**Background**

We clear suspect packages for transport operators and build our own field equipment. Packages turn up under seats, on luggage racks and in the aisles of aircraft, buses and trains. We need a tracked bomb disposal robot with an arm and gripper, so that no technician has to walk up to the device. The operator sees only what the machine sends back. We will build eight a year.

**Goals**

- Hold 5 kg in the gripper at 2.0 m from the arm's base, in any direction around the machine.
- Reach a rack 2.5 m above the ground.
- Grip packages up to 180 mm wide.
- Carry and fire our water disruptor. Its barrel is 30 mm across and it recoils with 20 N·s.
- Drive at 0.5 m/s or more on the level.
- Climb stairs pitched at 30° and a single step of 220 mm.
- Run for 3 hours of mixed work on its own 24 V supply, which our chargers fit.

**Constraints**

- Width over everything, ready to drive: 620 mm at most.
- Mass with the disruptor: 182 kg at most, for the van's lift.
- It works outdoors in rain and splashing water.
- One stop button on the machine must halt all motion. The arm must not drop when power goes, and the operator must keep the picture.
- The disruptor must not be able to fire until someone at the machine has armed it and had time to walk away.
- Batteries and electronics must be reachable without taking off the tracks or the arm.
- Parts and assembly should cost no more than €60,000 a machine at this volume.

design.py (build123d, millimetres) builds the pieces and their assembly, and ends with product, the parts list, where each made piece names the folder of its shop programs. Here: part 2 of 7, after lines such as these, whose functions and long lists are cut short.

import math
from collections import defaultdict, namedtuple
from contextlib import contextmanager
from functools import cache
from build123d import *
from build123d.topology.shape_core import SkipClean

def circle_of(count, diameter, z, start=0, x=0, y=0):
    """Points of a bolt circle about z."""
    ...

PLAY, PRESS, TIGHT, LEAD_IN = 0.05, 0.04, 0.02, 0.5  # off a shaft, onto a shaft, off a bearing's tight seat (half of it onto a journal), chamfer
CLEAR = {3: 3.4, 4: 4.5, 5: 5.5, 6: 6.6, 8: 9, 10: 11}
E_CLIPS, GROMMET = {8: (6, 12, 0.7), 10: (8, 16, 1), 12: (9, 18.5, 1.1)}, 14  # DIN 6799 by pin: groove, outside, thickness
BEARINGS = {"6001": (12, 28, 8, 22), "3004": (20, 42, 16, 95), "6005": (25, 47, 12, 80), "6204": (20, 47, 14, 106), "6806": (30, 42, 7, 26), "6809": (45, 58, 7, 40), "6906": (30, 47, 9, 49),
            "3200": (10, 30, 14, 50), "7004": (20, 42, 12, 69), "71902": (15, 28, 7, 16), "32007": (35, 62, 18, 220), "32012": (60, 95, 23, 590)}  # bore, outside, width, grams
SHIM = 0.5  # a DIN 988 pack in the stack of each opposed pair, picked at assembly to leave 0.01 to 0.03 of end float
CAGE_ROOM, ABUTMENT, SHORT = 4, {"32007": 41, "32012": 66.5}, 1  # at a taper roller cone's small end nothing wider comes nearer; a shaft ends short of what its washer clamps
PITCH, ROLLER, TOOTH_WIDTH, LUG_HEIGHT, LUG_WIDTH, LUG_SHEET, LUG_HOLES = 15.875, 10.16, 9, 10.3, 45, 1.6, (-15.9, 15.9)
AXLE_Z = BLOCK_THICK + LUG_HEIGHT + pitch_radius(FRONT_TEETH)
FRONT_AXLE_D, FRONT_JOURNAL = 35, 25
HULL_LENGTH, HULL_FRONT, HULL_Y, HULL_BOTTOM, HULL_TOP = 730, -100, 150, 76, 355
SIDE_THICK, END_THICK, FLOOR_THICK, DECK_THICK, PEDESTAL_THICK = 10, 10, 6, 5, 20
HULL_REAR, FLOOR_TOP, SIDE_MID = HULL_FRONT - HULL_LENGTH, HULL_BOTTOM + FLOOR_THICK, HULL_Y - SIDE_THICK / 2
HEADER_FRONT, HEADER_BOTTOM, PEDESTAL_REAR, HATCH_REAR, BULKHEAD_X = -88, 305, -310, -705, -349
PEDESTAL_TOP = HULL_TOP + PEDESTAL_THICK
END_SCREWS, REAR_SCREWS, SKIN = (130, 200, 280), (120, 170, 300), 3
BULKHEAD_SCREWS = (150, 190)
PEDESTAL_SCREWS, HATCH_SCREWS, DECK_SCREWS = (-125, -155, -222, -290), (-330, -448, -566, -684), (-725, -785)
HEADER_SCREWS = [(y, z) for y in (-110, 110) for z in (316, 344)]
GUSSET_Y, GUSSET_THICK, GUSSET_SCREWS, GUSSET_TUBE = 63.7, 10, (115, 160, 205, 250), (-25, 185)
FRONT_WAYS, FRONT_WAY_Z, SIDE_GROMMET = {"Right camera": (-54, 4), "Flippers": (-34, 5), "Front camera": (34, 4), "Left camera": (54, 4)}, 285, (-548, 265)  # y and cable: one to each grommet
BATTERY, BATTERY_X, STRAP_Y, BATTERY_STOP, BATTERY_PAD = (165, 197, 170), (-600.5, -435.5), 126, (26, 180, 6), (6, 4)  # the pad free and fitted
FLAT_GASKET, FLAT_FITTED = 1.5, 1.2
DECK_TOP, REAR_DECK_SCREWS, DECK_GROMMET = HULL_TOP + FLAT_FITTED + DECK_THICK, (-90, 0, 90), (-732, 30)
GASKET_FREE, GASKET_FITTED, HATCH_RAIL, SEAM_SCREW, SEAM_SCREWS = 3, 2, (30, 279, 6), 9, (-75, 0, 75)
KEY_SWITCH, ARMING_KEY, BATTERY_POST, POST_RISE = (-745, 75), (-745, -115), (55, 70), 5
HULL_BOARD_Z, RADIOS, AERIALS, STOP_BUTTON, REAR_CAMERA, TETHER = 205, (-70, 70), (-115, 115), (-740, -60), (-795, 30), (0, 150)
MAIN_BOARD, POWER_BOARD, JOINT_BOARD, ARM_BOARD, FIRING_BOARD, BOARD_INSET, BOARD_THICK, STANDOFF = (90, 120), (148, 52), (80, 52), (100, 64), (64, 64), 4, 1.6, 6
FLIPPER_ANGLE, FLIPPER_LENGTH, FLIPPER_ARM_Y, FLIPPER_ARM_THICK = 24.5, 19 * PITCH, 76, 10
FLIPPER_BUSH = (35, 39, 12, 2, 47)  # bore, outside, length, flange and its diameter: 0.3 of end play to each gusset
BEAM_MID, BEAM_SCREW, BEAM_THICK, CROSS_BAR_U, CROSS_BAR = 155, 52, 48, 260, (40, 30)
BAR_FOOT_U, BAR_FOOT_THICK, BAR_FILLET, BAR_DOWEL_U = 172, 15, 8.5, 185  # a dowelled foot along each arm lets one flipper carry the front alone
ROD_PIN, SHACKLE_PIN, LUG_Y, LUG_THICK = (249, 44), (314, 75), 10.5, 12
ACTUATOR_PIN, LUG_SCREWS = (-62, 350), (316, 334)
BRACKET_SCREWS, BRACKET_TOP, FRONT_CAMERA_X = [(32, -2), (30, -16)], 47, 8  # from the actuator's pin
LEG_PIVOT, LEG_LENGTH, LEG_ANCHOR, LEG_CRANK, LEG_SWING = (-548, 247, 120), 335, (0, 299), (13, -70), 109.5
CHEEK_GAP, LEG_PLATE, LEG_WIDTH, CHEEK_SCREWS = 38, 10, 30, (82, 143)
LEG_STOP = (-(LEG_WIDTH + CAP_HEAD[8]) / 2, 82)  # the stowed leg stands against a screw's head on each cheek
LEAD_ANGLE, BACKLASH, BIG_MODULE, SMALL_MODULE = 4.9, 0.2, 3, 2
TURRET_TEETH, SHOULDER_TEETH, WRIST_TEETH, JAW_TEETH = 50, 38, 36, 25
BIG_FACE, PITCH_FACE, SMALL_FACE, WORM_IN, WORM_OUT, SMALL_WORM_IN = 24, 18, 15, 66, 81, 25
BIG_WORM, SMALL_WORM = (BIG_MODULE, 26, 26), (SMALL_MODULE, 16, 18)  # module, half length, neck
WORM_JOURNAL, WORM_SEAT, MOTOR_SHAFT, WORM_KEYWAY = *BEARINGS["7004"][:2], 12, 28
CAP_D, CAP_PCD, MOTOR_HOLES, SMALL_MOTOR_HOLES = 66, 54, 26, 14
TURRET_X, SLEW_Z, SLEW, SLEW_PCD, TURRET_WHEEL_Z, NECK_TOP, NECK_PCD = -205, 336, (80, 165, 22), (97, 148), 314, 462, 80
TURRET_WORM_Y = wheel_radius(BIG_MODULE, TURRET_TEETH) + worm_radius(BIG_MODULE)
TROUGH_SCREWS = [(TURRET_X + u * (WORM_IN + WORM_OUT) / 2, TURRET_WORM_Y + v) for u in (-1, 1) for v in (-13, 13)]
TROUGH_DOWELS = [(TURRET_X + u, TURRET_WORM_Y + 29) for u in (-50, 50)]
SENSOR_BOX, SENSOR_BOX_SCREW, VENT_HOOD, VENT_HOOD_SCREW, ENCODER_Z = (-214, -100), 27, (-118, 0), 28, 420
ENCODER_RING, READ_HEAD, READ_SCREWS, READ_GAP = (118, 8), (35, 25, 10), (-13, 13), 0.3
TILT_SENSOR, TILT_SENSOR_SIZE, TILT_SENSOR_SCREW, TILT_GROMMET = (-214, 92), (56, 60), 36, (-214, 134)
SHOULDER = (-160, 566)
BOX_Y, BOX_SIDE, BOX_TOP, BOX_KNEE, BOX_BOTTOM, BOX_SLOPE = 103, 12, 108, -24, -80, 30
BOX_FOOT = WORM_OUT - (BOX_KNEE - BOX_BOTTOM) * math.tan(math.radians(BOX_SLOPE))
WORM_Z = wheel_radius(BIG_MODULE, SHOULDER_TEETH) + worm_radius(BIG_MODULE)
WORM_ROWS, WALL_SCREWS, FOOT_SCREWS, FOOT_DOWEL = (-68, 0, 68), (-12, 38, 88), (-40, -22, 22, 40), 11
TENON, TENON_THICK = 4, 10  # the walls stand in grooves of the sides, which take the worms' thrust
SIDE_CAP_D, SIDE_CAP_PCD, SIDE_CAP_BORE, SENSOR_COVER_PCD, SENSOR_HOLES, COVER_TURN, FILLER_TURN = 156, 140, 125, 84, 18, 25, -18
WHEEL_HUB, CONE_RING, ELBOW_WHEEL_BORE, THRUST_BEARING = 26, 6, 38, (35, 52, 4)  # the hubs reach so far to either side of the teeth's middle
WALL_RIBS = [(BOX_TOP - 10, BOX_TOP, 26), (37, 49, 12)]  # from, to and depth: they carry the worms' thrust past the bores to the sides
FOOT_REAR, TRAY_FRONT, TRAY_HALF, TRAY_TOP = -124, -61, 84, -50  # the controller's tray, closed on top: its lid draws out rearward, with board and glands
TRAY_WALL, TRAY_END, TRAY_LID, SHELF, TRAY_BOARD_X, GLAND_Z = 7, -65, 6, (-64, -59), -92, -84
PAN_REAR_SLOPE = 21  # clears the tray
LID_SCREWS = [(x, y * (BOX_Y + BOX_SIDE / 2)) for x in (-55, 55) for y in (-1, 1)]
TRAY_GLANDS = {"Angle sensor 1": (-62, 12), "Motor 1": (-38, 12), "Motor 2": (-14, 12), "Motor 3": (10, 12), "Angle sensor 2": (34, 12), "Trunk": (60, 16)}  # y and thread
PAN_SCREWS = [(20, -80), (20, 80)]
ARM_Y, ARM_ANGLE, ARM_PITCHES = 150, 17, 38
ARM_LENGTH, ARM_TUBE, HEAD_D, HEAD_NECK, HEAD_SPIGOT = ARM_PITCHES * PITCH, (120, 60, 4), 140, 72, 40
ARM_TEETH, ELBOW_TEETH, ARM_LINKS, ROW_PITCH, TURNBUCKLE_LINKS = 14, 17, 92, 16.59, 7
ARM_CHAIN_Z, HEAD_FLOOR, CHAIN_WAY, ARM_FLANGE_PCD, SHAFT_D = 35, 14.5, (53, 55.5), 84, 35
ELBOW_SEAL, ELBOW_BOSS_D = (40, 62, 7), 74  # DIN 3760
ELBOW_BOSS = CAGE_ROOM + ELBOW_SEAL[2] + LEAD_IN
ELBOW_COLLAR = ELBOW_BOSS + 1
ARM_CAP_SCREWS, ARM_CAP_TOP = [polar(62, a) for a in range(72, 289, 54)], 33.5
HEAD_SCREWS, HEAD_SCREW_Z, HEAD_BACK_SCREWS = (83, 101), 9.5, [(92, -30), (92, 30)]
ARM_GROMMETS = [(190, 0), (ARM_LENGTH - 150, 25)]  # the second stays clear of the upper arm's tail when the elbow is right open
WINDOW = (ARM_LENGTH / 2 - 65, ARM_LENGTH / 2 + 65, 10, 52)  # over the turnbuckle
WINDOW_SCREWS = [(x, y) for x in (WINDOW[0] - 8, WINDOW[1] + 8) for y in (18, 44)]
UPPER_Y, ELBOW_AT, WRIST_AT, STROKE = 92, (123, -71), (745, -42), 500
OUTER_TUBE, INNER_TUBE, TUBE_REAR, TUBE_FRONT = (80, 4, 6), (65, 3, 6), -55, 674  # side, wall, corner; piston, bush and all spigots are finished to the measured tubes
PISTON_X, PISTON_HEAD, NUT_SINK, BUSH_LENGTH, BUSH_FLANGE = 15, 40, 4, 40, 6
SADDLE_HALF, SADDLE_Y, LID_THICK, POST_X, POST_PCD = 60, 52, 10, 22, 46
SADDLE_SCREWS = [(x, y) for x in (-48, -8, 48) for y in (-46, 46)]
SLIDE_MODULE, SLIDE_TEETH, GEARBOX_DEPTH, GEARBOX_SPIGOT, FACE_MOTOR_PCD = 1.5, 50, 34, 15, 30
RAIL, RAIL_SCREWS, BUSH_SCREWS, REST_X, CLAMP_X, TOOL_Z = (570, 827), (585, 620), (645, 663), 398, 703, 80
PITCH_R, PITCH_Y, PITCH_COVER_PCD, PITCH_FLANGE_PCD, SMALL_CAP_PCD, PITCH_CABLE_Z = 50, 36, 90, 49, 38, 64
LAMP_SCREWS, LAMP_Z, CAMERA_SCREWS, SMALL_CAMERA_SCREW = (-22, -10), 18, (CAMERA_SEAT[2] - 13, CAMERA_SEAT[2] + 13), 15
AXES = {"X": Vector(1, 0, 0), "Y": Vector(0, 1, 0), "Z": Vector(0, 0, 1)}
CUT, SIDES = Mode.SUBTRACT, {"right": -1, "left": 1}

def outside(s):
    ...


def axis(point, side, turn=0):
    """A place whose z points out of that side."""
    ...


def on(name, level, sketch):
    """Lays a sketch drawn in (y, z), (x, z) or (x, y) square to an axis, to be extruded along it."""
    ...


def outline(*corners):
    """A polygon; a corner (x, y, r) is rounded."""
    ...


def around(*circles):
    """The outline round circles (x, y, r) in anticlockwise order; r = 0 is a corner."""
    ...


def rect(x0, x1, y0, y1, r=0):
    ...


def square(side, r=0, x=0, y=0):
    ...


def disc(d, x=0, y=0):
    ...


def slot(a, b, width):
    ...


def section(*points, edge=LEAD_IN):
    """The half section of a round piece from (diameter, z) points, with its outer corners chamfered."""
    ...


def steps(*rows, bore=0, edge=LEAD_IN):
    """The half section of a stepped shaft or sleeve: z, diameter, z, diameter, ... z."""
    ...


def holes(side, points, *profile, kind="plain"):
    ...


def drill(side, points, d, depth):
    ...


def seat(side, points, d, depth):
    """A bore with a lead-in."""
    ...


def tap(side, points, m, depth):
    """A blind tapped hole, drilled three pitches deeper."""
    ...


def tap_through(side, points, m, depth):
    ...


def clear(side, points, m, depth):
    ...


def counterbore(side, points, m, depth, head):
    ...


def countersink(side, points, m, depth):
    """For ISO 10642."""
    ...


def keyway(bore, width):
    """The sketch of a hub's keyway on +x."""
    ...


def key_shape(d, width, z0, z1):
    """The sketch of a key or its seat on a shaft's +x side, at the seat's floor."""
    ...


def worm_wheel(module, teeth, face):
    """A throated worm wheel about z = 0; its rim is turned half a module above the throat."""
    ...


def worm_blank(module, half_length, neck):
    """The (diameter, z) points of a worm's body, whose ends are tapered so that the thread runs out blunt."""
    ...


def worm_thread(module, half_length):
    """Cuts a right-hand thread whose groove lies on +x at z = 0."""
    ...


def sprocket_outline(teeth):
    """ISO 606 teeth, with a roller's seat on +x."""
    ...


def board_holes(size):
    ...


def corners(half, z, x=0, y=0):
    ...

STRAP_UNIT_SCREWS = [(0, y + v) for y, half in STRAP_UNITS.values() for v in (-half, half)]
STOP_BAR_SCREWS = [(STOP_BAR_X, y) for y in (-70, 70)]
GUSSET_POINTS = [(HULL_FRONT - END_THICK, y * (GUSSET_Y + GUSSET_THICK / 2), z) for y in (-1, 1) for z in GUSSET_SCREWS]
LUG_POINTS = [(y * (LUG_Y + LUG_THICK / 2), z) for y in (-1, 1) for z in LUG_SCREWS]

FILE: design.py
@cache
def make_front_plate():
    face, notch = lambda points: [(HULL_FRONT, y, z) for y, z in points], HULL_Y - SIDE_THICK
    with BuildPart() as plate:
        extrude(on("X", HULL_FRONT - END_THICK, outline((-notch, HULL_BOTTOM), (notch, HULL_BOTTOM), (notch, 116), (HULL_Y, 116), (HULL_Y, HULL_TOP), (-HULL_Y, HULL_TOP), (-HULL_Y, 116), (-notch, 116))), END_THICK)
        clear("+X", face([(y, z) for y in (-SIDE_MID, SIDE_MID) for z in END_SCREWS] + [p[1:] for p in GUSSET_POINTS]), 6, END_THICK)
        clear("+X", face(LUG_POINTS), 8, END_THICK)
        tap_through("+X", face(HEADER_SCREWS), 6, END_THICK)
        drill("+X", face([(y, FRONT_WAY_Z) for y, d in FRONT_WAYS.values()]), GROMMET, END_THICK)
        for pocket in ((-132, -84, 96, 296), (-54, 54, 96, 266), (84, 132, 96, 296)):
            extrude(on("X", HULL_FRONT - END_THICK, rect(*pocket, 12)), END_THICK - SKIN, mode=CUT)
    return plate.part


RADIO_SCREWS = [(y + u, 326) for y in RADIOS for u in (-50, 50)]
TETHER_SCREWS = [p[:2] for p in corners(13, 0, *TETHER)]


@cache
def make_rear_plate():
    face = lambda points: [(HULL_REAR + END_THICK, y, z) for y, z in points]
    with BuildPart() as plate:
        extrude(on("X", HULL_REAR, rect(-HULL_Y, HULL_Y, HULL_BOTTOM, HULL_TOP)), END_THICK)
        clear("+X", face([(y, z) for y in (-SIDE_MID, SIDE_MID) for z in REAR_SCREWS]), 6, END_THICK)
        tap("+Z", [(HULL_REAR + END_THICK / 2, y, HULL_TOP) for y in REAR_DECK_SCREWS], 5, 12)
        tap_through("+X", face(RADIO_SCREWS + TETHER_SCREWS), 4, END_THICK)
        drill("+X", face([TETHER]), 24, END_THICK)
        for y0, y1, z0, z1 in ((-125, 125, 180, 300), (-125, -30, 95, 170), (30, 125, 95, 170)):
            extrude(on("X", HULL_REAR + SKIN, rect(y0, y1, z0, z1, 12)), END_THICK - SKIN, mode=CUT)
    return plate.part


@cache
def make_header():
    thick = HEADER_FRONT - HULL_FRONT
    with BuildPart() as header:
        extrude(on("X", HULL_FRONT, rect(-HULL_Y, HULL_Y, HEADER_BOTTOM, HULL_TOP)), thick)
        for y0, y1 in ((-HULL_Y - 10, -32), (32, HULL_Y + 10)):
            extrude(on("X", HEADER_FRONT - 5, rect(y0, y1, 323, 337, 5.5)), 5, mode=CUT)
        clear("+X", [(HEADER_FRONT, *p) for p in HEADER_SCREWS], 6, thick)
        clear("+X", [(HEADER_FRONT, *p) for p in LUG_POINTS], 8, thick)
    return header.part


@cache
def make_bulkhead():
    half, thick = HULL_Y - SIDE_THICK, 8
    with BuildPart() as plate:
        extrude(on("X", BULKHEAD_X - thick / 2, outline((-half + 20, FLOOR_TOP), (half - 20, FLOOR_TOP), (half, 130), (half, 210), (half - 30, 245), (30 - half, 245), (-half, 210), (-half, 130))), thick)
        extrude(on("X", BULKHEAD_X - thick / 2, rect(-110, 110, 98, 170, 20)), thick, mode=CUT)
        tap_through("+X", [(BULKHEAD_X + thick / 2, u, HULL_BOARD_Z + v) for u, v in board_holes(POWER_BOARD)], 3, thick)
        for side, y in (("+Y", half), ("-Y", -half)):
            tap(side, [(BULKHEAD_X, y, z) for z in BULKHEAD_SCREWS], 5, 12)
    return plate.part


def lid_points(rows, z):
    return [(x, y, z) for x in rows for y in (-SIDE_MID, SIDE_MID)]


def seam_points(x, z):
    return [(x, y, z) for y in SEAM_SCREWS]


def hatch_points(z):
    return lid_points(HATCH_SCREWS, z) + seam_points(HATCH_REAR + SEAM_SCREW, z) + seam_points(PEDESTAL_REAR - SEAM_SCREW, z)


def small_camera_screws(x, y, z):
    return [(x + u, y, z) for u in (-SMALL_CAMERA_SCREW, SMALL_CAMERA_SCREW)]


def deck_points(z):
    return lid_points(DECK_SCREWS, z) + [(HULL_REAR + END_THICK / 2, y, z) for y in REAR_DECK_SCREWS]


@cache
def make_rear_deck():
    with BuildPart() as deck:
        extrude(on("Z", DECK_TOP - DECK_THICK, rect(HULL_REAR, HATCH_REAR - 0.5, -HULL_Y, HULL_Y, 2)), DECK_THICK)
        clear("+Z", deck_points(DECK_TOP) + seam_points(HATCH_REAR - SEAM_SCREW, DECK_TOP), 5, DECK_THICK)
        clear("+Z", small_camera_screws(*REAR_CAMERA, DECK_TOP), 4, DECK_THICK)
        drill("+Z", [(*at, DECK_TOP) for at in (STOP_BUTTON, KEY_SWITCH, ARMING_KEY)], 22.3, DECK_THICK)
        drill("+Z", [(REAR_CAMERA[0], y, DECK_TOP) for y in AERIALS], 16, DECK_THICK)
        drill("+Z", [(*DECK_GROMMET, DECK_TOP)], GROMMET, DECK_THICK)
    return deck.part


@cache
def make_deck_gasket():
    inside, top = rect(HULL_REAR + END_THICK + 2, HATCH_REAR - HATCH_RAIL[0] / 2, SIDE_THICK + 2 - HULL_Y, HULL_Y - SIDE_THICK - 2, 5), HULL_TOP + FLAT_GASKET
    with BuildPart() as gasket:  # runs up to the hatch's gasket
        extrude(on("Z", HULL_TOP, rect(HULL_REAR, HATCH_REAR, -HULL_Y, HULL_Y, 2) - inside), FLAT_GASKET)
        clear("+Z", deck_points(top) + seam_points(HATCH_REAR - SEAM_SCREW, top), 5, FLAT_GASKET)
    return gasket.part


@cache
def make_hatch():
    with BuildPart() as hatch:
        extrude(on("Z", HULL_TOP + GASKET_FITTED, rect(HATCH_REAR, PEDESTAL_REAR - 0.5, -HULL_Y, HULL_Y, 2)), DECK_THICK - GASKET_FITTED)
        clear("+Z", hatch_points(HULL_TOP + DECK_THICK), 5, DECK_THICK - GASKET_FITTED)
    return hatch.part


@cache
def make_hatch_gasket():
    with BuildPart() as gasket:  # keeps rain off the batteries; the hull is no tighter than splash-proof
        extrude(rect(HATCH_REAR, PEDESTAL_REAR - 0.5, -HULL_Y, HULL_Y, 2) - rect(HATCH_REAR + 17, PEDESTAL_REAR - 17, 14 - HULL_Y, HULL_Y - 14, 5), GASKET_FREE)
        for x, y, _ in lid_points(HATCH_SCREWS, 0):  # open notches: the side screws stand outside the seal
            extrude(slot((x, y), (x, y + math.copysign(10, y)), 8.4), GASKET_FREE, mode=CUT)
        drill("+Z", seam_points(HATCH_REAR + SEAM_SCREW, GASKET_FREE) + seam_points(PEDESTAL_REAR - SEAM_SCREW, GASKET_FREE), 8.4, GASKET_FREE)
    return gasket.part


@cache
def make_hatch_rail():
    width, length, thick = HATCH_RAIL
    with BuildPart() as rail:  # under each end of the hatch
        extrude(on("Z", -thick, rect(-width / 2, width / 2, -length / 2, length / 2, 1)), thick)
        tap_through("+Z", seam_points(-SEAM_SCREW, 0) + seam_points(SEAM_SCREW, 0), 5, thick)
    return rail.part


@cache
def make_gusset():
    with BuildPart() as gusset:
        extrude(on("Y", -GUSSET_THICK / 2, around((HULL_FRONT, 275, 0), (HULL_FRONT, 100, 0), (0, AXLE_Z, 32), (15, 160, 15))), GUSSET_THICK)
        seat("+Y", [(0, GUSSET_THICK / 2, AXLE_Z)], FRONT_AXLE_D, GUSSET_THICK)
        clear("+Y", [(GUSSET_TUBE[0], GUSSET_THICK / 2, GUSSET_TUBE[1])], 8, GUSSET_THICK)
        tap("-X", [(HULL_FRONT, 0, z) for z in GUSSET_SCREWS], 6, 17)
        tap_through("-Z", [(0, 0, AXLE_Z - 32)], 6, 16)
    return gusset.part


@cache
def make_gusset_tie():
    with BuildPart() as tie:
        revolve(steps(-GUSSET_Y, 22, GUSSET_Y))
        tap("+Z", [(0, 0, GUSSET_Y)], 8, 18)
        tap("-Z", [(0, 0, -GUSSET_Y)], 8, 18)
    return tie.part


@cache
def make_actuator_lug():
    with BuildPart() as lug:
        extrude(on("Y", -LUG_THICK / 2, around((HEADER_FRONT, 364, 0), (HEADER_FRONT, HEADER_BOTTOM, 0), (HEADER_FRONT + 16, HEADER_BOTTOM, 0), (*ACTUATOR_PIN, 13))), LUG_THICK)
        seat("+Y", [(ACTUATOR_PIN[0], LUG_THICK / 2, ACTUATOR_PIN[1])], 12, LUG_THICK)
        tap("-X", [(HEADER_FRONT, 0, z) for z in LUG_SCREWS], 8, 15)
    return lug.part


def bent(path, thick, radius):
    """The edge of a sheet folded along a path of points, which its right-hand face follows."""
    points, near, far = [Vector(*p) for p in path], [], []
    for k, p in enumerate(points):
        a = (p - points[k - 1]).normalized() if k else (points[1] - p).normalized()
        b = (points[k + 1] - p).normalized() if k < len(points) - 1 else a
        left, turn = Vector(-a.Y - b.Y, a.X + b.X).normalized(), a.cross(b).Z
        q = p + left * thick / left.dot(Vector(-a.Y, a.X))
        near.append((p.X, p.Y, (radius + thick * (turn > 0)) * (abs(turn) > 1e-6)))
        far.append((q.X, q.Y, (radius + thick * (turn < 0)) * (abs(turn) > 1e-6)))
    return outline(*near, *far[::-1])


STRAP_THICK, STRAP_WIDTH, STRAP_HALF, STRAP_TOP = 2, 40, BATTERY[1] / 2 + 2, BATTERY[2] + BATTERY_PAD[1]
STRAP_PATH = [(-STRAP_Y - 12, 0), (-STRAP_HALF, 0), (-STRAP_HALF, STRAP_TOP), (STRAP_HALF, STRAP_TOP), (STRAP_HALF, 0), (STRAP_Y + 12, 0)]


@cache
def make_battery_strap():
    with BuildPart() as strap:
        extrude(on("X", -STRAP_WIDTH / 2, bent(STRAP_PATH, STRAP_THICK, STRAP_THICK)), STRAP_WIDTH)
        clear("+Z", [(0, y, STRAP_THICK) for y in (-STRAP_Y, STRAP_Y)], 6, STRAP_THICK)
        clear("+Z", [(*p, STRAP_TOP + STRAP_THICK) for p in STRAP_UNIT_SCREWS], 4, STRAP_THICK)
    return strap.part


@cache
def make_battery_pad():
    with BuildPart() as pad:  # takes up the blocks' tolerance under the strap
        extrude(on("Z", BATTERY[2], rect(-STRAP_WIDTH / 2, STRAP_WIDTH / 2, -94, 94, 2)), BATTERY_PAD[0])
        for x, y in STRAP_UNIT_SCREWS:  # room for the screws' heads
            extrude(on("Z", BATTERY[2], disc(10, x, y)), BATTERY_PAD[0], mode=CUT)
    return pad.part


@cache
def make_battery_stop():
    width, length, thick = BATTERY_STOP
    with BuildPart() as bar:  # slides up to the blocks
        extrude(rect(-width / 2, width / 2, -length / 2, length / 2, 2), thick)
        for x, y in STOP_BAR_SCREWS:
            extrude(slot((-4, y), (4, y), CLEAR[6]), thick, mode=CUT)
    return bar.part


def board(size):
    with BuildPart() as card:
        extrude(rect(-size[0] / 2, size[0] / 2, -size[1] / 2, size[1] / 2), BOARD_THICK)
        drill("+Z", [(*p, BOARD_THICK) for p in board_holes(size)], 3.2, BOARD_THICK)
    return card.part


@cache
def make_main_board():
    return board(MAIN_BOARD)


@cache
def make_power_controller():
    return board(POWER_BOARD)


@cache
def make_joint_controller():
    return board(JOINT_BOARD)


@cache
def make_arm_controller():
    return board(ARM_BOARD)


@cache
def make_firing_board():
    return board(FIRING_BOARD)


# ======== Flippers and stabilisers
@cache
def make_flipper_arm():
    top = FLIPPER_ARM_THICK
    with BuildPart() as arm:
        extrude(around((0, 0, 32), (FLIPPER_LENGTH, 0, 24)), top)
        seat("-Z", [(0, 0, 0)], FLIPPER_BUSH[1], top)
        seat("-Z", [(BAR_DOWEL_U, 0, 0)], 8, top)
        extrude(slot((FLIPPER_LENGTH - 4, 0), (FLIPPER_LENGTH + 4, 0), 10.5), top, mode=CUT)  # tensions the chain
        clear("+Z", [(BEAM_MID + u, 0, top) for u in (-BEAM_SCREW, BEAM_SCREW)], 8, top)
        drill("+Z", [(BEAM_MID, 0, top)], 10, top)
        countersink("+Z", [(CROSS_BAR_U + u, 0, top) for u in (-10, 10)], 8, top)
    return arm.part


@cache
def make_flipper_beam():
    with BuildPart() as beam:
        extrude(rect(-73, 73, -14, 42, 4), BEAM_THICK)
        extrude(rect(-67, 67, 14, 36, 7), BEAM_THICK - 10, mode=CUT)
        seat("-Z", [(0, 0, 0)], 19, BEAM_THICK - 2)  # the side camera
        drill("-Z", [(0, 0, 0)], 9, BEAM_THICK)
        tap("-Z", [(u, 0, 0) for u in (-BEAM_SCREW, BEAM_SCREW)], 8, 18)
    return beam.part


TOW_SCREWS = [(CROSS_BAR_U + u, y * (LUG_Y + LUG_THICK / 2)) for u in (-11, 11) for y in (-1, 1)]


@cache
def make_cross_bar():
    half, toe, inside = CROSS_BAR[0] / 2, BAR_FOOT_U - CROSS_BAR_U, FLIPPER_ARM_Y - BAR_FOOT_THICK
    with BuildPart() as bar:
        extrude(on("Y", -CROSS_BAR[1] / 2, outline((half, -FLIPPER_ARM_Y), (half, FLIPPER_ARM_Y), (toe, FLIPPER_ARM_Y), (toe, inside), (-half, inside, BAR_FILLET),
                                                   (-half, -inside, BAR_FILLET), (toe, -inside), (toe, -FLIPPER_ARM_Y))), CROSS_BAR[1])
        clear("-Y", [(u - CROSS_BAR_U, -CROSS_BAR[1] / 2, z) for u, z in TOW_SCREWS], 8, CROSS_BAR[1])
        for side, z in (("+Z", FLIPPER_ARM_Y), ("-Z", -FLIPPER_ARM_Y)):
            tap(side, [(u, 0, z) for u in (-10, 10)], 8, 18)
            clear(side, [(BEAM_MID + BEAM_SCREW - CROSS_BAR_U, 0, z)], 8, BAR_FOOT_THICK)
            seat(side, [(BAR_DOWEL_U - CROSS_BAR_U, 0, z)], 8, BAR_FOOT_THICK)
    return bar.part


@cache
def make_tow_lug():
    foot = CROSS_BAR[1] / 2
    with BuildPart() as lug:
        extrude(on("Z", -LUG_THICK / 2, around((CROSS_BAR_U - 22, foot, 0), (CROSS_BAR_U + 22, foot, 0), (*SHACKLE_PIN, 15), (*ROD_PIN, 15))), LUG_THICK)
        seat("+Z", [(*ROD_PIN, LUG_THICK / 2)], 12, LUG_THICK)
        clear("+Z", [(*SHACKLE_PIN, LUG_THICK / 2)], 10, LUG_THICK)
        tap("-Y", [(u, foot, 0) for u, z in TOW_SCREWS[::2]], 8, 13)
    return lug.part


BRACKET_THICK, ACTUATOR_WIDTH = 2, 50
BRACKET_PATH = [(-ACTUATOR_WIDTH / 2, -24), (-ACTUATOR_WIDTH / 2, BRACKET_TOP), (ACTUATOR_WIDTH / 2, BRACKET_TOP), (ACTUATOR_WIDTH / 2, -24)]


@cache
def make_camera_bracket():
    with BuildPart() as bracket:
        extrude(on("X", -16, bent(BRACKET_PATH, BRACKET_THICK, BRACKET_THICK)), 70)
        extrude(on("Y", -30, outline((-16, 60), (-16, 32), (20, 6), (22, -24), (38, -24), (54, 32), (54, 60))), 60, mode=Mode.INTERSECT)
        clear("+Y", [(x, 30, z) for x, z in BRACKET_SCREWS], 5, 60)
        clear("+Z", small_camera_screws(FRONT_CAMERA_X, 0, BRACKET_TOP + BRACKET_THICK), 4, BRACKET_THICK)
    return bracket.part


@cache
def make_stabiliser_cheek():
    foot = HULL_Y - LEG_PIVOT[1]
    with BuildPart() as cheek:
        extrude(outline((foot, 70), (-15, 70, 10), (-15, -10, 20), (-5, -85, 12), (29, -85, 14), (20, 105, 20), (foot + 22, 155), (foot, 155)), LEG_PLATE)
        extrude(outline((foot + 26, 94, 6), (0, 94, 6), (foot + 26, 134, 6)), LEG_PLATE, mode=CUT)
        tap_through("+Z", [(0, 0, LEG_PLATE)], 10, LEG_PLATE)
        tap_through("+Z", [(*LEG_STOP, LEG_PLATE)], 8, LEG_PLATE)
        seat("+Z", [(*LEG_CRANK, LEG_PLATE)], 12, LEG_PLATE)
        tap("-X", [(foot, v, LEG_PLATE / 2) for v in CHEEK_SCREWS], 6, 12)
    return cheek.part


@cache
def make_stabiliser_bar():
    with BuildPart() as bar:
        extrude(slot((0, 0), (0, LEG_LENGTH), LEG_WIDTH), LEG_PLATE)
        seat("+Z", [(0, 0, LEG_PLATE)], 14, LEG_PLATE)
        seat("+Z", [(*LEG_ANCHOR, LEG_PLATE)], 12, LEG_PLATE)
        clear("+Z", [(0, LEG_LENGTH, LEG_PLATE)], 8, LEG_PLATE)
    return bar.part


# ======== Turret
def turret_circle(count, diameter, z):
    return circle_of(count, diameter, z, 0, TURRET_X)


SENSOR_BOX_SCREWS = [(SENSOR_BOX[0] + u, SENSOR_BOX[1] + 8) for u in (-SENSOR_BOX_SCREW, SENSOR_BOX_SCREW)]
TILT_SENSOR_SCREWS = [(TILT_SENSOR[0] + u, TILT_SENSOR[1]) for u in (-TILT_SENSOR_SCREW, TILT_SENSOR_SCREW)]
VENT_HOOD_SCREWS = [(VENT_HOOD[0], v) for v in (-VENT_HOOD_SCREW, VENT_HOOD_SCREW)]

@cache
def make_pedestal():
    centre, step = [(TURRET_X, 0, HULL_TOP)], HULL_FRONT - 6
    with BuildPart() as plate:
        extrude(on("Z", HULL_TOP, rect(PEDESTAL_REAR, HEADER_FRONT, -HULL_Y, HULL_Y, 2)), PEDESTAL_THICK)
        for y0, y1 in ((-HULL_Y - 10, -50), (50, HULL_Y + 10)):
            extrude(on("Z", PEDESTAL_TOP - 10, rect(step, HEADER_FRONT + 10, y0, y1, 8.5)), 10, mode=CUT)
        seat("-Z", centre, SLEW[1] + 0.15, SLEW_Z + SLEW[2] - HULL_TOP)
        drill("-Z", centre, 128, 5)
        drill("-Z", centre, 114, PEDESTAL_THICK)
        seat("+Z", [(TURRET_X, 0, PEDESTAL_TOP)], 130, 10)  # lip seal
        tap("-Z", turret_circle(10, SLEW_PCD[1], SLEW_Z + SLEW[2]), 5, 10.5)
        clear("+Z", lid_points(PEDESTAL_SCREWS, PEDESTAL_TOP) + [(*p, PEDESTAL_TOP) for p in TROUGH_SCREWS], 6, PEDESTAL_THICK)
        seat("+Z", [(*p, PEDESTAL_TOP) for p in TROUGH_DOWELS], 6, PEDESTAL_THICK)
        clear("+Z", seam_points(PEDESTAL_REAR + SEAM_SCREW, PEDESTAL_TOP), 5, PEDESTAL_THICK)
        counterbore("-Z", [(*p, HULL_TOP) for p in SENSOR_BOX_SCREWS + VENT_HOOD_SCREWS], 5, PEDESTAL_THICK, 6)
        drill("+Z", [(SENSOR_BOX[0], SENSOR_BOX[1] + 8, PEDESTAL_TOP), (VENT_HOOD[0] + 4, 0, PEDESTAL_TOP)], 8, PEDESTAL_THICK)
        tap("+Z", [(*p, PEDESTAL_TOP) for p in TILT_SENSOR_SCREWS], 4, 10)
        drill("+Z", [(*TILT_GROMMET, PEDESTAL_TOP)], 7, PEDESTAL_THICK)
    return plate.part


@cache
def make_neck():
    foot, top, ring = SLEW_Z + SLEW[2], NECK_TOP, ENCODER_Z
    with BuildPart() as neck:
        revolve(steps(foot - 8, SLEW[0] - PLAY, foot, 110, PEDESTAL_TOP + 6, 104, ring, 100, top, 62 - PLAY, top + 4, bore=52))
        seat("-Z", [(0, 0, foot - 8)], 70, 88)
        tap("-Z", circle_of(10, SLEW_PCD[0], foot), 5, 12)
        tap("+Z", circle_of(8, NECK_PCD, top), 8, 16)
    return neck.part


TURRET_RECESS = 15


@cache
def make_turret_wheel():
    top = SLEW_Z - TURRET_WHEEL_Z
    with BuildPart() as wheel:
        add(worm_wheel(BIG_MODULE, TURRET_TEETH, BIG_FACE))
        revolve(steps(0, 112, top, SLEW[0] - PLAY, top + 8))
        holes("-Z", [(0, 0, -BIG_FACE / 2)], (125, 0), (124, 0.5), (124, TURRET_RECESS), (70, TURRET_RECESS), (69, TURRET_RECESS + 0.5), (69, BIG_FACE / 2 + top + 8))
        clear("+Z", circle_of(10, SLEW_PCD[0], top), 5, top)
    return wheel.part


@cache
def make_worm():
    end, neck = WORM_IN + 12, BIG_WORM[2]
    with BuildPart() as worm:
        revolve(section((0, -end), (WORM_JOURNAL, -end), (WORM_JOURNAL, -WORM_IN), (neck, -WORM_IN), *worm_blank(*BIG_WORM), (neck, WORM_IN), (WORM_JOURNAL, WORM_IN), (WORM_JOURNAL, end), (0, end), edge=0.3))
        worm_thread(*BIG_WORM[:2])
        seat("-Z", [(0, 0, -end)], MOTOR_SHAFT, 34)
        extrude(on("Z", -end, keyway(MOTOR_SHAFT, 4)), WORM_KEYWAY, mode=CUT)
    return worm.part


@cache
def make_worm_trough():
    top, lip, floor = HULL_TOP - TURRET_WHEEL_Z, -BIG_FACE / 2 - 2, -23
    under = lambda points: [(x - TURRET_X, y - TURRET_WORM_Y, top) for x, y in points]
    with BuildPart() as trough:  # carries both bearings of the turret's worm, and holds its grease
        extrude(on("Z", -33, rect(-WORM_OUT, WORM_OUT, -33, 35, 1)), top + 33)
        extrude(on("Z", lip, rect(-WORM_IN, WORM_IN, -45, 23, 8.5)), top - lip, mode=CUT)
        extrude(on("Z", floor, rect(-WORM_IN, WORM_IN, -23, 23, 8.5)), lip - floor, mode=CUT)
        for side, s in (("+X", 1), ("-X", -1)):  # too far apart for one boring bar: both are set from the top face
            seat(side, [(s * WORM_OUT, 0, 0)], WORM_SEAT, WORM_OUT - WORM_IN + 9)
            tap(side, [(s * WORM_OUT, u, v) for u, v, _ in (corners(MOTOR_HOLES, 0) if s < 0 else circle_of(6, CAP_PCD, 0, 30))], 5, 9.5)
        tap("+Z", under(TROUGH_SCREWS), 6, 12)
        seat("+Z", under(TROUGH_DOWELS), 6, 13)
    return trough.part


@cache
def make_worm_cap():
    with BuildPart() as cap:
        revolve(section((35, SHIM - 3), (WORM_SEAT - PLAY, SHIM - 3), (WORM_SEAT - PLAY, 0), (CAP_D, 0), (CAP_D, 5), (40, 5), (38, 7), (0, 7), (0, 0), (35, 0)))
        clear("+Z", circle_of(6, CAP_PCD, 5, 30), 5, 5)
    return cap.part


SENSOR_BOX_SIZE, SENSOR_BOX_Z = (72, 36, 74), 34
READ_AT = (TURRET_X - SENSOR_BOX[0], -ENCODER_RING[0] / 2 - READ_GAP - READ_HEAD[2] - SENSOR_BOX[1], ENCODER_Z + ENCODER_RING[1] / 2 - PEDESTAL_TOP)  # the read head's seat on the box's back


@cache
def make_sensor_box():
    length, depth, height = SENSOR_BOX_SIZE
    with BuildPart() as box:
        extrude(on("Y", 0, rect(-length / 2, length / 2, 0, height, 2)), depth)
        seat("-Y", [(0, 0, SENSOR_BOX_Z)], 46, 18)
        x, y, z = READ_AT
        extrude(on("Y", y, rect(x - 22, x + 22, z - 13, z + 13, 4.5)), depth - y, mode=CUT)
        tap("+Y", [(x + u, y, z) for u in READ_SCREWS], 3, 7)
        drill("+Y", [(x - 3, y, z - 4)], 6, y - 18)
        tap("-Y", [(x, 0, z) for x, z, _ in circle_of(4, 54, 0, 45, 0, SENSOR_BOX_Z)], 3, 7)
        tap("-Z", [(x - SENSOR_BOX[0], 8, 0) for x, y in SENSOR_BOX_SCREWS], 5, 13)
        drill("-Z", [(0, 8, 0)], 8, 14)
    return box.part


@cache
def make_sensor_box_cap():
    with BuildPart() as cap:
        revolve(steps(-2, 46 - PLAY, 0, 62, 3, 40, 4))
        clear("+Z", circle_of(4, 54, 3, 45), 3, 3)
    return cap.part


@cache
def make_vent_hood():
    with BuildPart() as cover:  # over the hole that lets a failed battery cell's gas out
        extrude(outline((-24, -40, 20), (16, -40, 3), (16, 40, 3), (-24, 40, 20)), 30)
        extrude(rect(-18, 10, -20, 20, 5.5), 26, mode=CUT)
        extrude(rect(-34, -10, -7, 7), 4, mode=CUT)
        tap("-Z", [(0, y, 0) for x, y in VENT_HOOD_SCREWS], 5, 13)
    return cover.part


# ======== Shoulder: its plates share the shoulder's axis
NECK_X, FOOT_BOTTOM = TURRET_X - SHOULDER[0], NECK_TOP - SHOULDER[1]
NECK_SCREWS = [p[:2] for p in circle_of(8, NECK_PCD, 0, 0, NECK_X)]
FOOT_POINTS = [(x, y * (BOX_Y + BOX_SIDE / 2)) for x in FOOT_SCREWS for y in (-1, 1)]
FOOT_DOWELS = [(s * FOOT_DOWEL, s * (BOX_Y + BOX_SIDE / 2)) for s in (-1, 1)]
TRAY_SCREWS = [(y, z) for y in (-72, -26, 26, 72) for z in (FOOT_BOTTOM + TRAY_WALL / 2, TRAY_TOP - TRAY_WALL / 2)] + [(s * (TRAY_HALF - TRAY_WALL / 2), (FOOT_BOTTOM + TRAY_TOP) / 2) for s in (-1, 1)]
OPEN_NECK_SCREWS, TRAY_NECK_SCREWS = ([p for p in NECK_SCREWS if (p[0] < TRAY_FRONT) == inside] for inside in (False, True))
TRAY_BOARD = axis((TRAY_BOARD_X, 0, SHELF[0]), "-Z", -90)


def tray_outline(inset=0, corner=2):
    return rect(inset - TRAY_HALF, TRAY_HALF - inset, FOOT_BOTTOM + inset, TRAY_TOP - inset, corner)


@cache
def make_shoulder_foot():
    half, thick, front, step = BOX_Y + BOX_SIDE + 2, BOX_BOTTOM - FOOT_BOTTOM, 52, 8
    with BuildPart() as foot:
        extrude(on("Z", FOOT_BOTTOM, outline((-84, -half, 3), (front, -half, 3), (front, half, 3), (-84, half, 3), (-84, TRAY_HALF, 10.5), (FOOT_REAR, TRAY_HALF), (FOOT_REAR, -TRAY_HALF), (-84, -TRAY_HALF, 10.5))), thick)
        for z in (FOOT_BOTTOM, BOX_BOTTOM - step):  # a band stands proud along the front
            extrude(on("Z", z, rect(front - 2, front, -half, half)), step, mode=CUT)
        extrude(on("Z", BOX_BOTTOM, rect(FOOT_REAR, TRAY_FRONT, -TRAY_HALF, TRAY_HALF)), TRAY_TOP - BOX_BOTTOM)
        extrude(on("X", FOOT_REAR, tray_outline(TRAY_WALL, 6.5)), TRAY_END - FOOT_REAR, mode=CUT)
        extrude(on("Z", BOX_BOTTOM - 17, rect(18, 44, -68, 68, 10.5)), 17, mode=CUT)
        seat("-Z", [(NECK_X, 0, FOOT_BOTTOM)], 62, 4.5)
        drill("-Z", [(NECK_X, 0, FOOT_BOTTOM)], 52, thick - 4)  # breaks into the tray, for the neck's cables
        countersink("+Z", [(*p, BOX_BOTTOM) for p in OPEN_NECK_SCREWS], 8, thick)
        clear("-Z", [(*p, FOOT_BOTTOM) for p in TRAY_NECK_SCREWS], 8, TRAY_WALL)
        tap_through("+Z", [(*p, TRAY_TOP) for p in TRAY_NECK_SCREWS], 16, TRAY_WALL)  # lets screw and driver in, and is then plugged
        counterbore("-Z", [(*p, FOOT_BOTTOM) for p in FOOT_POINTS], 6, thick, 7)
        seat("+Z", [(*p, BOX_BOTTOM) for p in FOOT_DOWELS], 6, thick)
        tap("+Z", [(*p, BOX_BOTTOM) for p in PAN_SCREWS], 4, 10)
        tap("-X", [(FOOT_REAR, *p) for p in TRAY_SCREWS], 3, 7)
    return foot.part


@cache
def make_tray_gasket():
    with BuildPart() as gasket:  # covers the walls' whole width, and the lid's screws keep it in place
        extrude(on("X", FOOT_REAR - FLAT_GASKET, tray_outline() - tray_outline(TRAY_WALL, 6.5)), FLAT_GASKET)
        clear("+X", [(FOOT_REAR, *p) for p in TRAY_SCREWS], 3, FLAT_GASKET)
    return gasket.part


TRAY_FACE = FOOT_REAR - FLAT_FITTED - TRAY_LID


@cache
def make_tray_lid():
    length, width = POWER_BOARD
    with BuildPart() as lid:  # the board hangs under its shelf, above any drip
        extrude(on("X", TRAY_FACE, tray_outline()), TRAY_LID)
        extrude(on("X", TRAY_FACE, rect(-length / 2, length / 2, *SHELF)), TRAY_BOARD_X + width / 2 - TRAY_FACE)
        clear("-X", [(TRAY_FACE, *p) for p in TRAY_SCREWS], 3, TRAY_LID)
        tap_through("-Z", [(TRAY_BOARD * Pos(*p)).position for p in board_holes(POWER_BOARD)], 3, SHELF[1] - SHELF[0])
        for y, m in TRAY_GLANDS.values():
            tap_through("-X", [(TRAY_FACE, y, GLAND_Z)], m, TRAY_LID)
    return lid.part


WALL_POINTS = [(x * (WORM_IN + TENON_THICK / 2), z) for x in (-1, 1) for z in WALL_SCREWS]


@cache
def make_shoulder_side():
    with BuildPart() as side:
        extrude(on("Y", 0, outline((-BOX_FOOT, BOX_BOTTOM), (BOX_FOOT, BOX_BOTTOM), (WORM_OUT, BOX_KNEE), (WORM_OUT, BOX_TOP), (-WORM_OUT, BOX_TOP), (-WORM_OUT, BOX_KNEE))), BOX_SIDE)
        for x, z in WALL_POINTS[::3]:
            extrude(on("Y", 0, slot((x, BOX_KNEE), (x, BOX_TOP + 10), TENON_THICK + 0.1)), TENON + 0.2, mode=CUT)
        seat("+Y", [(0, BOX_SIDE, 0)], SIDE_CAP_BORE, BOX_SIDE)
        countersink("+Y", [(x, BOX_SIDE, z) for x, z in WALL_POINTS], 6, BOX_SIDE - TENON - 0.2)
        tap_through("+Y", [(x, BOX_SIDE, z) for x, z, _ in circle_of(6, SIDE_CAP_PCD, 0, 30)], 6, BOX_SIDE)
        tap("-Z", [(x, BOX_SIDE / 2, BOX_BOTTOM) for x in FOOT_SCREWS], 6, 15)
        seat("-Z", [(FOOT_DOWEL, BOX_SIDE / 2, BOX_BOTTOM)], 6, 12)
        tap("+Z", [(x, BOX_SIDE / 2, BOX_TOP) for x, y in LID_SCREWS[::2]], 4, 10)
    return side.part


def shoulder_wall(motors):
    with BuildPart() as wall:
        extrude(on("X", WORM_IN, rect(-BOX_Y, BOX_Y, BOX_KNEE, BOX_TOP)), WORM_OUT - WORM_IN)
        extrude(on("X", WORM_IN, rect(-BOX_Y - TENON, BOX_Y + TENON, BOX_KNEE, BOX_TOP)), TENON_THICK)
        for low, high, depth in WALL_RIBS:
            extrude(on("X", WORM_IN - depth, rect(-BOX_Y, BOX_Y, low, high)), depth)
        extrude(on("X", WORM_IN, rect(-86, 86, -14, 24, 10)), 9, mode=CUT)
        for y in WORM_ROWS:  # a 7004 bearing's bore, with the holes for the motor or for the cap round it
            seat("+X", [(WORM_OUT, y, WORM_Z)], WORM_SEAT, WORM_OUT - WORM_IN)
            tap("+X", [(WORM_OUT, u, v) for u, v, _ in (corners(MOTOR_HOLES, 0, y, WORM_Z) if motors else circle_of(6, CAP_PCD, 0, 0, y, WORM_Z))], 5, 9.5)
        for s in SIDES.values():
            tap(outside(s), [(x, s * (BOX_Y + TENON), z) for x, z in WALL_POINTS[3:]], 6, 10)
    return wall.part


@cache
def make_cap_wall():
    return shoulder_wall(False)


@cache
def make_motor_wall():
    return shoulder_wall(True)


PAN_THICK = 3


def pan_edge(s, slope):
    """Where a leg of the pan ends, just under its wall."""
    rise = BOX_KNEE - BOX_BOTTOM - PAN_THICK * math.sin(math.radians(slope)) - 0.15
    return s * (BOX_FOOT + rise * math.tan(math.radians(slope))), rise


PAN_PATH = [pan_edge(-1, PAN_REAR_SLOPE), (-BOX_FOOT, 0), (BOX_FOOT, 0), pan_edge(1, BOX_SLOPE)]


@cache
def make_shoulder_pan():
    with BuildPart() as pan:
        extrude(on("Y", 0.1 - BOX_Y, bent(PAN_PATH, PAN_THICK, PAN_THICK + 1)), 2 * BOX_Y - 0.2)
        clear("+Z", [(*p, PAN_THICK) for p in PAN_SCREWS], 4, PAN_THICK)
    return pan.part


@cache
def make_shoulder_lid():
    with BuildPart() as lid:
        extrude(rect(-WORM_OUT, WORM_OUT, -BOX_Y - BOX_SIDE, BOX_Y + BOX_SIDE, 2), 4)
        countersink("+Z", [(*p, 4) for p in LID_SCREWS], 4, 4)
    return lid.part


@cache
def make_near_cap():
    with BuildPart() as cap:  # from the box's side; a 32007 seat
        revolve(section((56, -19), (72, -19), (72, -11), (SIDE_CAP_BORE - PLAY, -11), (SIDE_CAP_BORE - PLAY, 0), (SIDE_CAP_D, 0), (SIDE_CAP_D, 4), (62 - TIGHT, 4), (62 - TIGHT, -15), (56, -15)))
        clear("+Z", circle_of(6, SIDE_CAP_PCD, 4, 30), 6, 4)
        tap("+Z", circle_of(4, SENSOR_COVER_PCD, 4, COVER_TURN), 5, 9.5)
        tap_through("+Z", circle_of(2, SENSOR_COVER_PCD, 4, FILLER_TURN), 8, 15)  # grease goes in here
    return cap.part


MAGNET_HEAD, MAGNET_BORE = 12, 22  # each sensed shaft's end screw holds a magnet 1 under its sensor


@cache
def make_sensor_cover():
    with BuildPart() as cover:
        revolve(section((56, -1), (62 - PLAY, -1), (62 - PLAY, 0), (100, 0), (100, 8), (54, 8), (50, 16), (MAGNET_BORE, 16), (MAGNET_BORE, 4), (56, 4), edge=0.4))
        clear("+Z", circle_of(4, SENSOR_COVER_PCD, 8, COVER_TURN), 5, 8)
        clear("+Z", circle_of(2, SENSOR_COVER_PCD, 8, FILLER_TURN), 8, 8)
        tap_through("+Z", circle_of(2, 2 * SENSOR_HOLES, 16, COVER_TURN + 90), 4, 12)
    return cover.part


@cache
def make_far_cap():
    with BuildPart() as cap:  # from the box's side; a 32012 seat and a lip seal's
        revolve(section((86, -19), (108, -19), (108, -11), (SIDE_CAP_BORE - PLAY, -11), (SIDE_CAP_BORE - PLAY, 0), (SIDE_CAP_D, 0), (SIDE_CAP_D, 4), (112, 4), (112, 21), (95 - TIGHT, 21), (95 - TIGHT, -15), (86, -15)))
        clear("+Z", circle_of(6, SIDE_CAP_PCD, 4, 30), 6, 4)
    return cap.part


SHOULDER_KEYS = [(y - ARM_Y - WHEEL_HUB + 1, y - ARM_Y + WHEEL_HUB - 1) for y in WORM_ROWS[1:]]
SHOULDER_CLIP, SHOULDER_PILOT = WORM_ROWS[1] - ARM_Y - WHEEL_HUB, 14


@cache
def make_shoulder_shaft():
    with BuildPart() as shaft:  # from the lower arm's back
        end, groove, slim, pilot = SHOULDER_CLIP - 7, SHOULDER_CLIP - 2.1, 60 - PLAY, 62 - PLAY
        revolve(section((37, end), (slim, end), (slim, groove), (57, groove), (57, SHOULDER_CLIP), (slim, SHOULDER_CLIP), (slim, -50), (60, -48.5), (60, -27), (70, -27), (70, -10),
                        (106, -10), (106, 0), (pilot, 0), (pilot, SHOULDER_PILOT), (37, SHOULDER_PILOT), edge=0.4))
        for side, z in (("+Z", SHOULDER_PILOT), ("-Z", end)):
            seat(side, [(0, 0, z)], 39, 31)
        for z0, z1 in SHOULDER_KEYS:
            extrude(key_shape(60, 18, z0, z1), 8, mode=CUT)
        tap_through("+Z", circle_of(8, ARM_FLANGE_PCD, 0), 8, 10)
    return shaft.part


def shoulder_wheel(bore, hub, key, turns):
    with BuildPart() as wheel:
        add(worm_wheel(BIG_MODULE, SHOULDER_TEETH, BIG_FACE))
        for z in (-BIG_FACE / 2, 5):
            extrude(on("Z", z, disc(98)), BIG_FACE / 2 - 5, mode=CUT)
        revolve(steps(-WHEEL_HUB, hub, WHEEL_HUB))
        seat("-Z", [(0, 0, -WHEEL_HUB)], bore, 2 * WHEEL_HUB)
        for turn in turns:
            extrude(on("Z", -WHEEL_HUB, Rot(0, 0, turn) * keyway(bore, key)), 2 * WHEEL_HUB, mode=CUT)
    return wheel.part


@cache
def make_shoulder_wheel():
    return shoulder_wheel(60, 80, 18, (0,))


@cache
def make_elbow_wheel():
    return shoulder_wheel(ELBOW_WHEEL_BORE, 54, 10, (0, 180))


@cache
def make_shoulder_spacer():
    with BuildPart() as spacer:
        revolve(steps(0, 74, WORM_ROWS[2] - 2 * WHEEL_HUB, bore=60.2))
    return spacer.part


@cache
def make_far_cone_ring():
    with BuildPart() as ring:  # keeps the wheel's hub off the 32012's cage
        revolve(steps(0, ABUTMENT["32012"], CONE_RING, bore=60 + PLAY, edge=0.3))
    return ring.part


@cache
def make_near_cone_ring():
    with BuildPart() as ring:  # keeps the wheel's hub off the 32007's cage
        revolve(steps(0, ABUTMENT["32007"], CAGE_ROOM, 50, CONE_RING, bore=SHAFT_D + PLAY, edge=0.3))
    return ring.part


# Both shafts of the lower arm carry sprocket, shims and the cap's cone in a row; those shims set the cap's bearing.
# At the shoulder a second pack under the end washer sets the 32012 against the near 32007, through the thrust bearing behind the sprocket.
SPROCKET_HUB = (SHOULDER_PILOT + THRUST_BEARING[2], SHOULDER_PILOT + THRUST_BEARING[2] + 40)
SPROCKET_KEY, CONE_END = SPROCKET_HUB, SPROCKET_HUB[1] + SHIM + BEARINGS["32007"][2]
DRIVE_SHAFT_COLLAR = WORM_ROWS[0] + WHEEL_HUB - ARM_Y
NEAR_CONE = DRIVE_SHAFT_COLLAR - 2 * WHEEL_HUB - CONE_RING
DRIVE_SHAFT_KEY, SADDLE_KEY = (DRIVE_SHAFT_COLLAR - 48, DRIVE_SHAFT_COLLAR - 3), (-98, -18)


@cache
def make_elbow_drive_shaft():
    near, far = NEAR_CONE - BEARINGS["32007"][2] + SHORT, CONE_END - SHIM
    with BuildPart() as shaft:  # from the lower arm's back
        revolve(steps(near, SHAFT_D, NEAR_CONE + CONE_RING + SHORT, ELBOW_WHEEL_BORE - PLAY, DRIVE_SHAFT_COLLAR, 44, SHOULDER_CLIP - 9, SHAFT_D - PLAY, SPROCKET_HUB[0] - 1.5, SHAFT_D, far))
        for turn in (0, 180):
            for d, ends in ((ELBOW_WHEEL_BORE, DRIVE_SHAFT_KEY), (SHAFT_D, SPROCKET_KEY)):
                extrude(Rot(0, 0, turn) * key_shape(d, 10, *ends), 6, mode=CUT)
        tap("+Z", [(0, 0, far)], 10, 20)
        tap("-Z", [(0, 0, near)], 10, 20)
    return shaft.part


@cache
def make_shaft_washer():
    with BuildPart() as washer:
        revolve(steps(0, ABUTMENT["32007"], 4, bore=CLEAR[10]))
    return washer.part


# ======== Lower arm
SPROCKET_ROWS, SPROCKET_HUB_D = [ARM_CHAIN_Z + s * ROW_PITCH / 2 for s in (-1, 1)], 52


def arm_sprocket(teeth):
    low, high = SPROCKET_HUB
    with BuildPart() as sprocket:
        for z in SPROCKET_ROWS:
            extrude(on("Z", z - TOOTH_WIDTH / 2, sprocket_outline(teeth)), TOOTH_WIDTH)
        revolve(steps(low, SPROCKET_HUB_D, high))
        for side, z in (("+Z", high), ("-Z", low)):
            seat(side, [(0, 0, z)], SHAFT_D, (high - low) / 2)
        extrude(on("Z", low, keyway(SHAFT_D, 10) + Rot(0, 0, 180) * keyway(SHAFT_D, 10)), high - low, mode=CUT)  # two keys
    return sprocket.part


@cache
def make_arm_sprocket():
    return arm_sprocket(ARM_TEETH)


@cache
def make_elbow_sprocket():
    return arm_sprocket(ELBOW_TEETH)


def arm_head(at_shoulder):
    height, width, wall = ARM_TUBE
    end, half, back = HEAD_NECK + HEAD_SPIGOT, height / 2 - wall - 0.15, wall + 0.15
    with BuildPart() as head:
        extrude(around((0, 0, HEAD_D / 2), (HEAD_NECK, -height / 2, 0), (HEAD_NECK, height / 2, 0)), width)
        extrude(on("X", HEAD_NECK, rect(-half, half, back, CHAIN_WAY[1] - 10.5, 1)), HEAD_SPIGOT)
        seat("+Z", [(0, 0, width)], 104, width - HEAD_FLOOR)
        extrude(on("X", 12, rect(-CHAIN_WAY[0], CHAIN_WAY[0], HEAD_FLOOR, CHAIN_WAY[1], 10.2)), end - 12, mode=CUT)
        if at_shoulder:
            seat("+Z", [(0, 0, HEAD_FLOOR)], 62, HEAD_FLOOR)
            holes("-Z", [(0, 0, 0)], (62 + 2 * LEAD_IN, 0), (62, LEAD_IN), (62, 1))
            countersink("+Z", circle_of(8, ARM_FLANGE_PCD, HEAD_FLOOR), 8, HEAD_FLOOR)
        else:
            extrude(on("Z", -ELBOW_BOSS, disc(ELBOW_BOSS_D)), ELBOW_BOSS)
            seat("+Z", [(0, 0, HEAD_FLOOR)], 62 - TIGHT, HEAD_FLOOR)  # 32007
            seat("-Z", [(0, 0, -ELBOW_BOSS)], ELBOW_SEAL[1], ELBOW_BOSS - CAGE_ROOM)
            drill("+Z", [(0, 0, HEAD_FLOOR)], 56, HEAD_FLOOR + ELBOW_BOSS)
        tap("+Z", [(*p, width) for p in ARM_CAP_SCREWS], 5, 8.5)
        tap_through("-Z", [(*p, back) for p in HEAD_BACK_SCREWS], 8, HEAD_FLOOR - back)
        for s in SIDES.values():
            tap(outside(s), [(x, s * half, HEAD_SCREW_Z) for x in HEAD_SCREWS], 6, 11)
    return head.part


@cache
def make_shoulder_head():
    return arm_head(True)


@cache
def make_elbow_head():
    return arm_head(False)


def arm_section():
    height, width, wall = ARM_TUBE
    return rect(-height / 2, height / 2, 0, width, wall) - rect(wall - height / 2, height / 2 - wall, wall, width - wall)


@cache
def make_arm_tube():
    height, width, wall = ARM_TUBE
    both = lambda xs: [u for x in xs for u in (x, ARM_LENGTH - x)]
    with BuildPart() as tube:
        extrude(on("X", HEAD_NECK, arm_section()), ARM_LENGTH - 2 * HEAD_NECK)
        extrude(on("Z", width - wall, rect(*WINDOW, 10)), wall, mode=CUT)
        tap_through("+Z", [(*p, width) for p in WINDOW_SCREWS], 4, wall)
        clear("-Z", [(u, y, 0) for x, y in HEAD_BACK_SCREWS for u in both([x])], 8, wall)
        drill("-Z", [(*p, 0) for p in ARM_GROMMETS], GROMMET, wall)
        for s in SIDES.values():
            clear(outside(s), [(x, s * height / 2, HEAD_SCREW_Z) for x in both(HEAD_SCREWS)], 6, wall)
    return tube.part


@cache
def make_window_cover():
    with BuildPart() as cover:
        extrude(rect(WINDOW[0] - 15, WINDOW[1] + 15, WINDOW[2] - 4, WINDOW[3] + 4, 5), 2)
        clear("+Z", [(*p, 2) for p in WINDOW_SCREWS], 4, 2)
    return cover.part


@cache
def make_arm_cap():
    shoulder = CONE_END - ARM_TUBE[1]
    with BuildPart() as cap:  # from the head's face; a 32007 seat
        revolve(section((62 - TIGHT, -4), (104 - PLAY, -4), (104 - PLAY, 0), (HEAD_D, 0), (HEAD_D, 5), (108, 5), (62, ARM_CAP_TOP), (MAGNET_BORE, ARM_CAP_TOP), (MAGNET_BORE, shoulder + 4.5),
                        (54, shoulder + 4.5), (54, shoulder), (62 - TIGHT, shoulder)))
        clear("+Z", [(*p, 5) for p in ARM_CAP_SCREWS], 5, 5)
        tap_through("+Z", circle_of(2, 2 * SENSOR_HOLES, ARM_CAP_TOP), 4, ARM_CAP_TOP - shoulder - 4.5)
    return cap.part


SADDLE_NEAR = UPPER_Y - SADDLE_Y - ARM_Y


@cache
def make_elbow_shaft():
    near, far = SADDLE_NEAR + SHORT, CONE_END - SHORT
    with BuildPart() as shaft:  # from the lower arm's back; the seal runs on its collar
        revolve(steps(near, SHAFT_D - PLAY, -ELBOW_COLLAR, ELBOW_SEAL[0], 0, SHAFT_D, far))
        for turn in (0, 180):
            for ends in (SADDLE_KEY, SPROCKET_KEY):
                extrude(Rot(0, 0, turn) * key_shape(SHAFT_D, 10, *ends), 6, mode=CUT)
        tap("+Z", [(0, 0, far)], 10, 20)
        tap("-Z", [(0, 0, near)], 10, 20)
    return shaft.part


# ======== Upper arm and slide
HALF_TUBE, OUTER_BORE, INNER_BORE = OUTER_TUBE[0] / 2, OUTER_TUBE[0] - 2 * OUTER_TUBE[1], INNER_TUBE[0] - 2 * INNER_TUBE[1]
INNER_REAR, INNER_FRONT, PITCH_SCREW_X = PISTON_X + PISTON_HEAD, WRIST_AT[0] - PITCH_R, -PITCH_R - 8


@cache
def make_saddle():
    top, collar = HALF_TUBE - 0.4, ARM_Y - ELBOW_COLLAR - UPPER_Y  # the lid squeezes the tube
    with BuildPart() as saddle:
        extrude(on("Y", -SADDLE_Y, around((-SADDLE_HALF, top, 0), (-SADDLE_HALF, -HALF_TUBE - 8, 0), (0, ELBOW_AT[1], 32), (SADDLE_HALF, -HALF_TUBE - 8, 0), (SADDLE_HALF, top, 0))), 2 * SADDLE_Y)
        extrude(on("X", -SADDLE_HALF, rect(-HALF_TUBE - 0.1, HALF_TUBE + 0.1, -HALF_TUBE, HALF_TUBE)), 2 * SADDLE_HALF, mode=CUT)
        extrude(on("Y", collar, disc(ELBOW_BOSS_D + 2, 0, ELBOW_AT[1])), SADDLE_Y - collar, mode=CUT)  # shrouds the seal's boss
        seat("+Y", [(0, collar, ELBOW_AT[1])], SHAFT_D, SADDLE_Y + collar)
        for turn in (-90, 90):
            extrude(keyway(SHAFT_D, 10).moved(axis((0, -SADDLE_Y, ELBOW_AT[1]), "+Y", turn)), 2 * SADDLE_Y, dir=AXES["Y"], mode=CUT)
        tap("+Z", [(*p, top) for p in SADDLE_SCREWS], 6, 13)
    return saddle.part


@cache
def make_saddle_lid():
    with BuildPart() as lid:
        extrude(rect(-SADDLE_HALF, SADDLE_HALF, -SADDLE_Y - 1, SADDLE_Y + 1, 4), LID_THICK)
        countersink("+Z", [(*p, LID_THICK) for p in SADDLE_SCREWS], 6, LID_THICK)
        tap_through("+Z", circle_of(4, POST_PCD, LID_THICK, 45, POST_X), 5, LID_THICK)
    return lid.part


def tube_section(size):
    side, wall, corner = size
    return square(side, corner) - square(side - 2 * wall, corner - wall)


def box_tube(size, start, end):
    extrude(on("X", start, tube_section(size)), end - start)


REST_SCREWS, GEARBOX_PEG_Z = [(REST_X + u, y) for u in (-20, 20) for y in (-22, 22)], GEARBOX_SPIGOT / 2 + 1
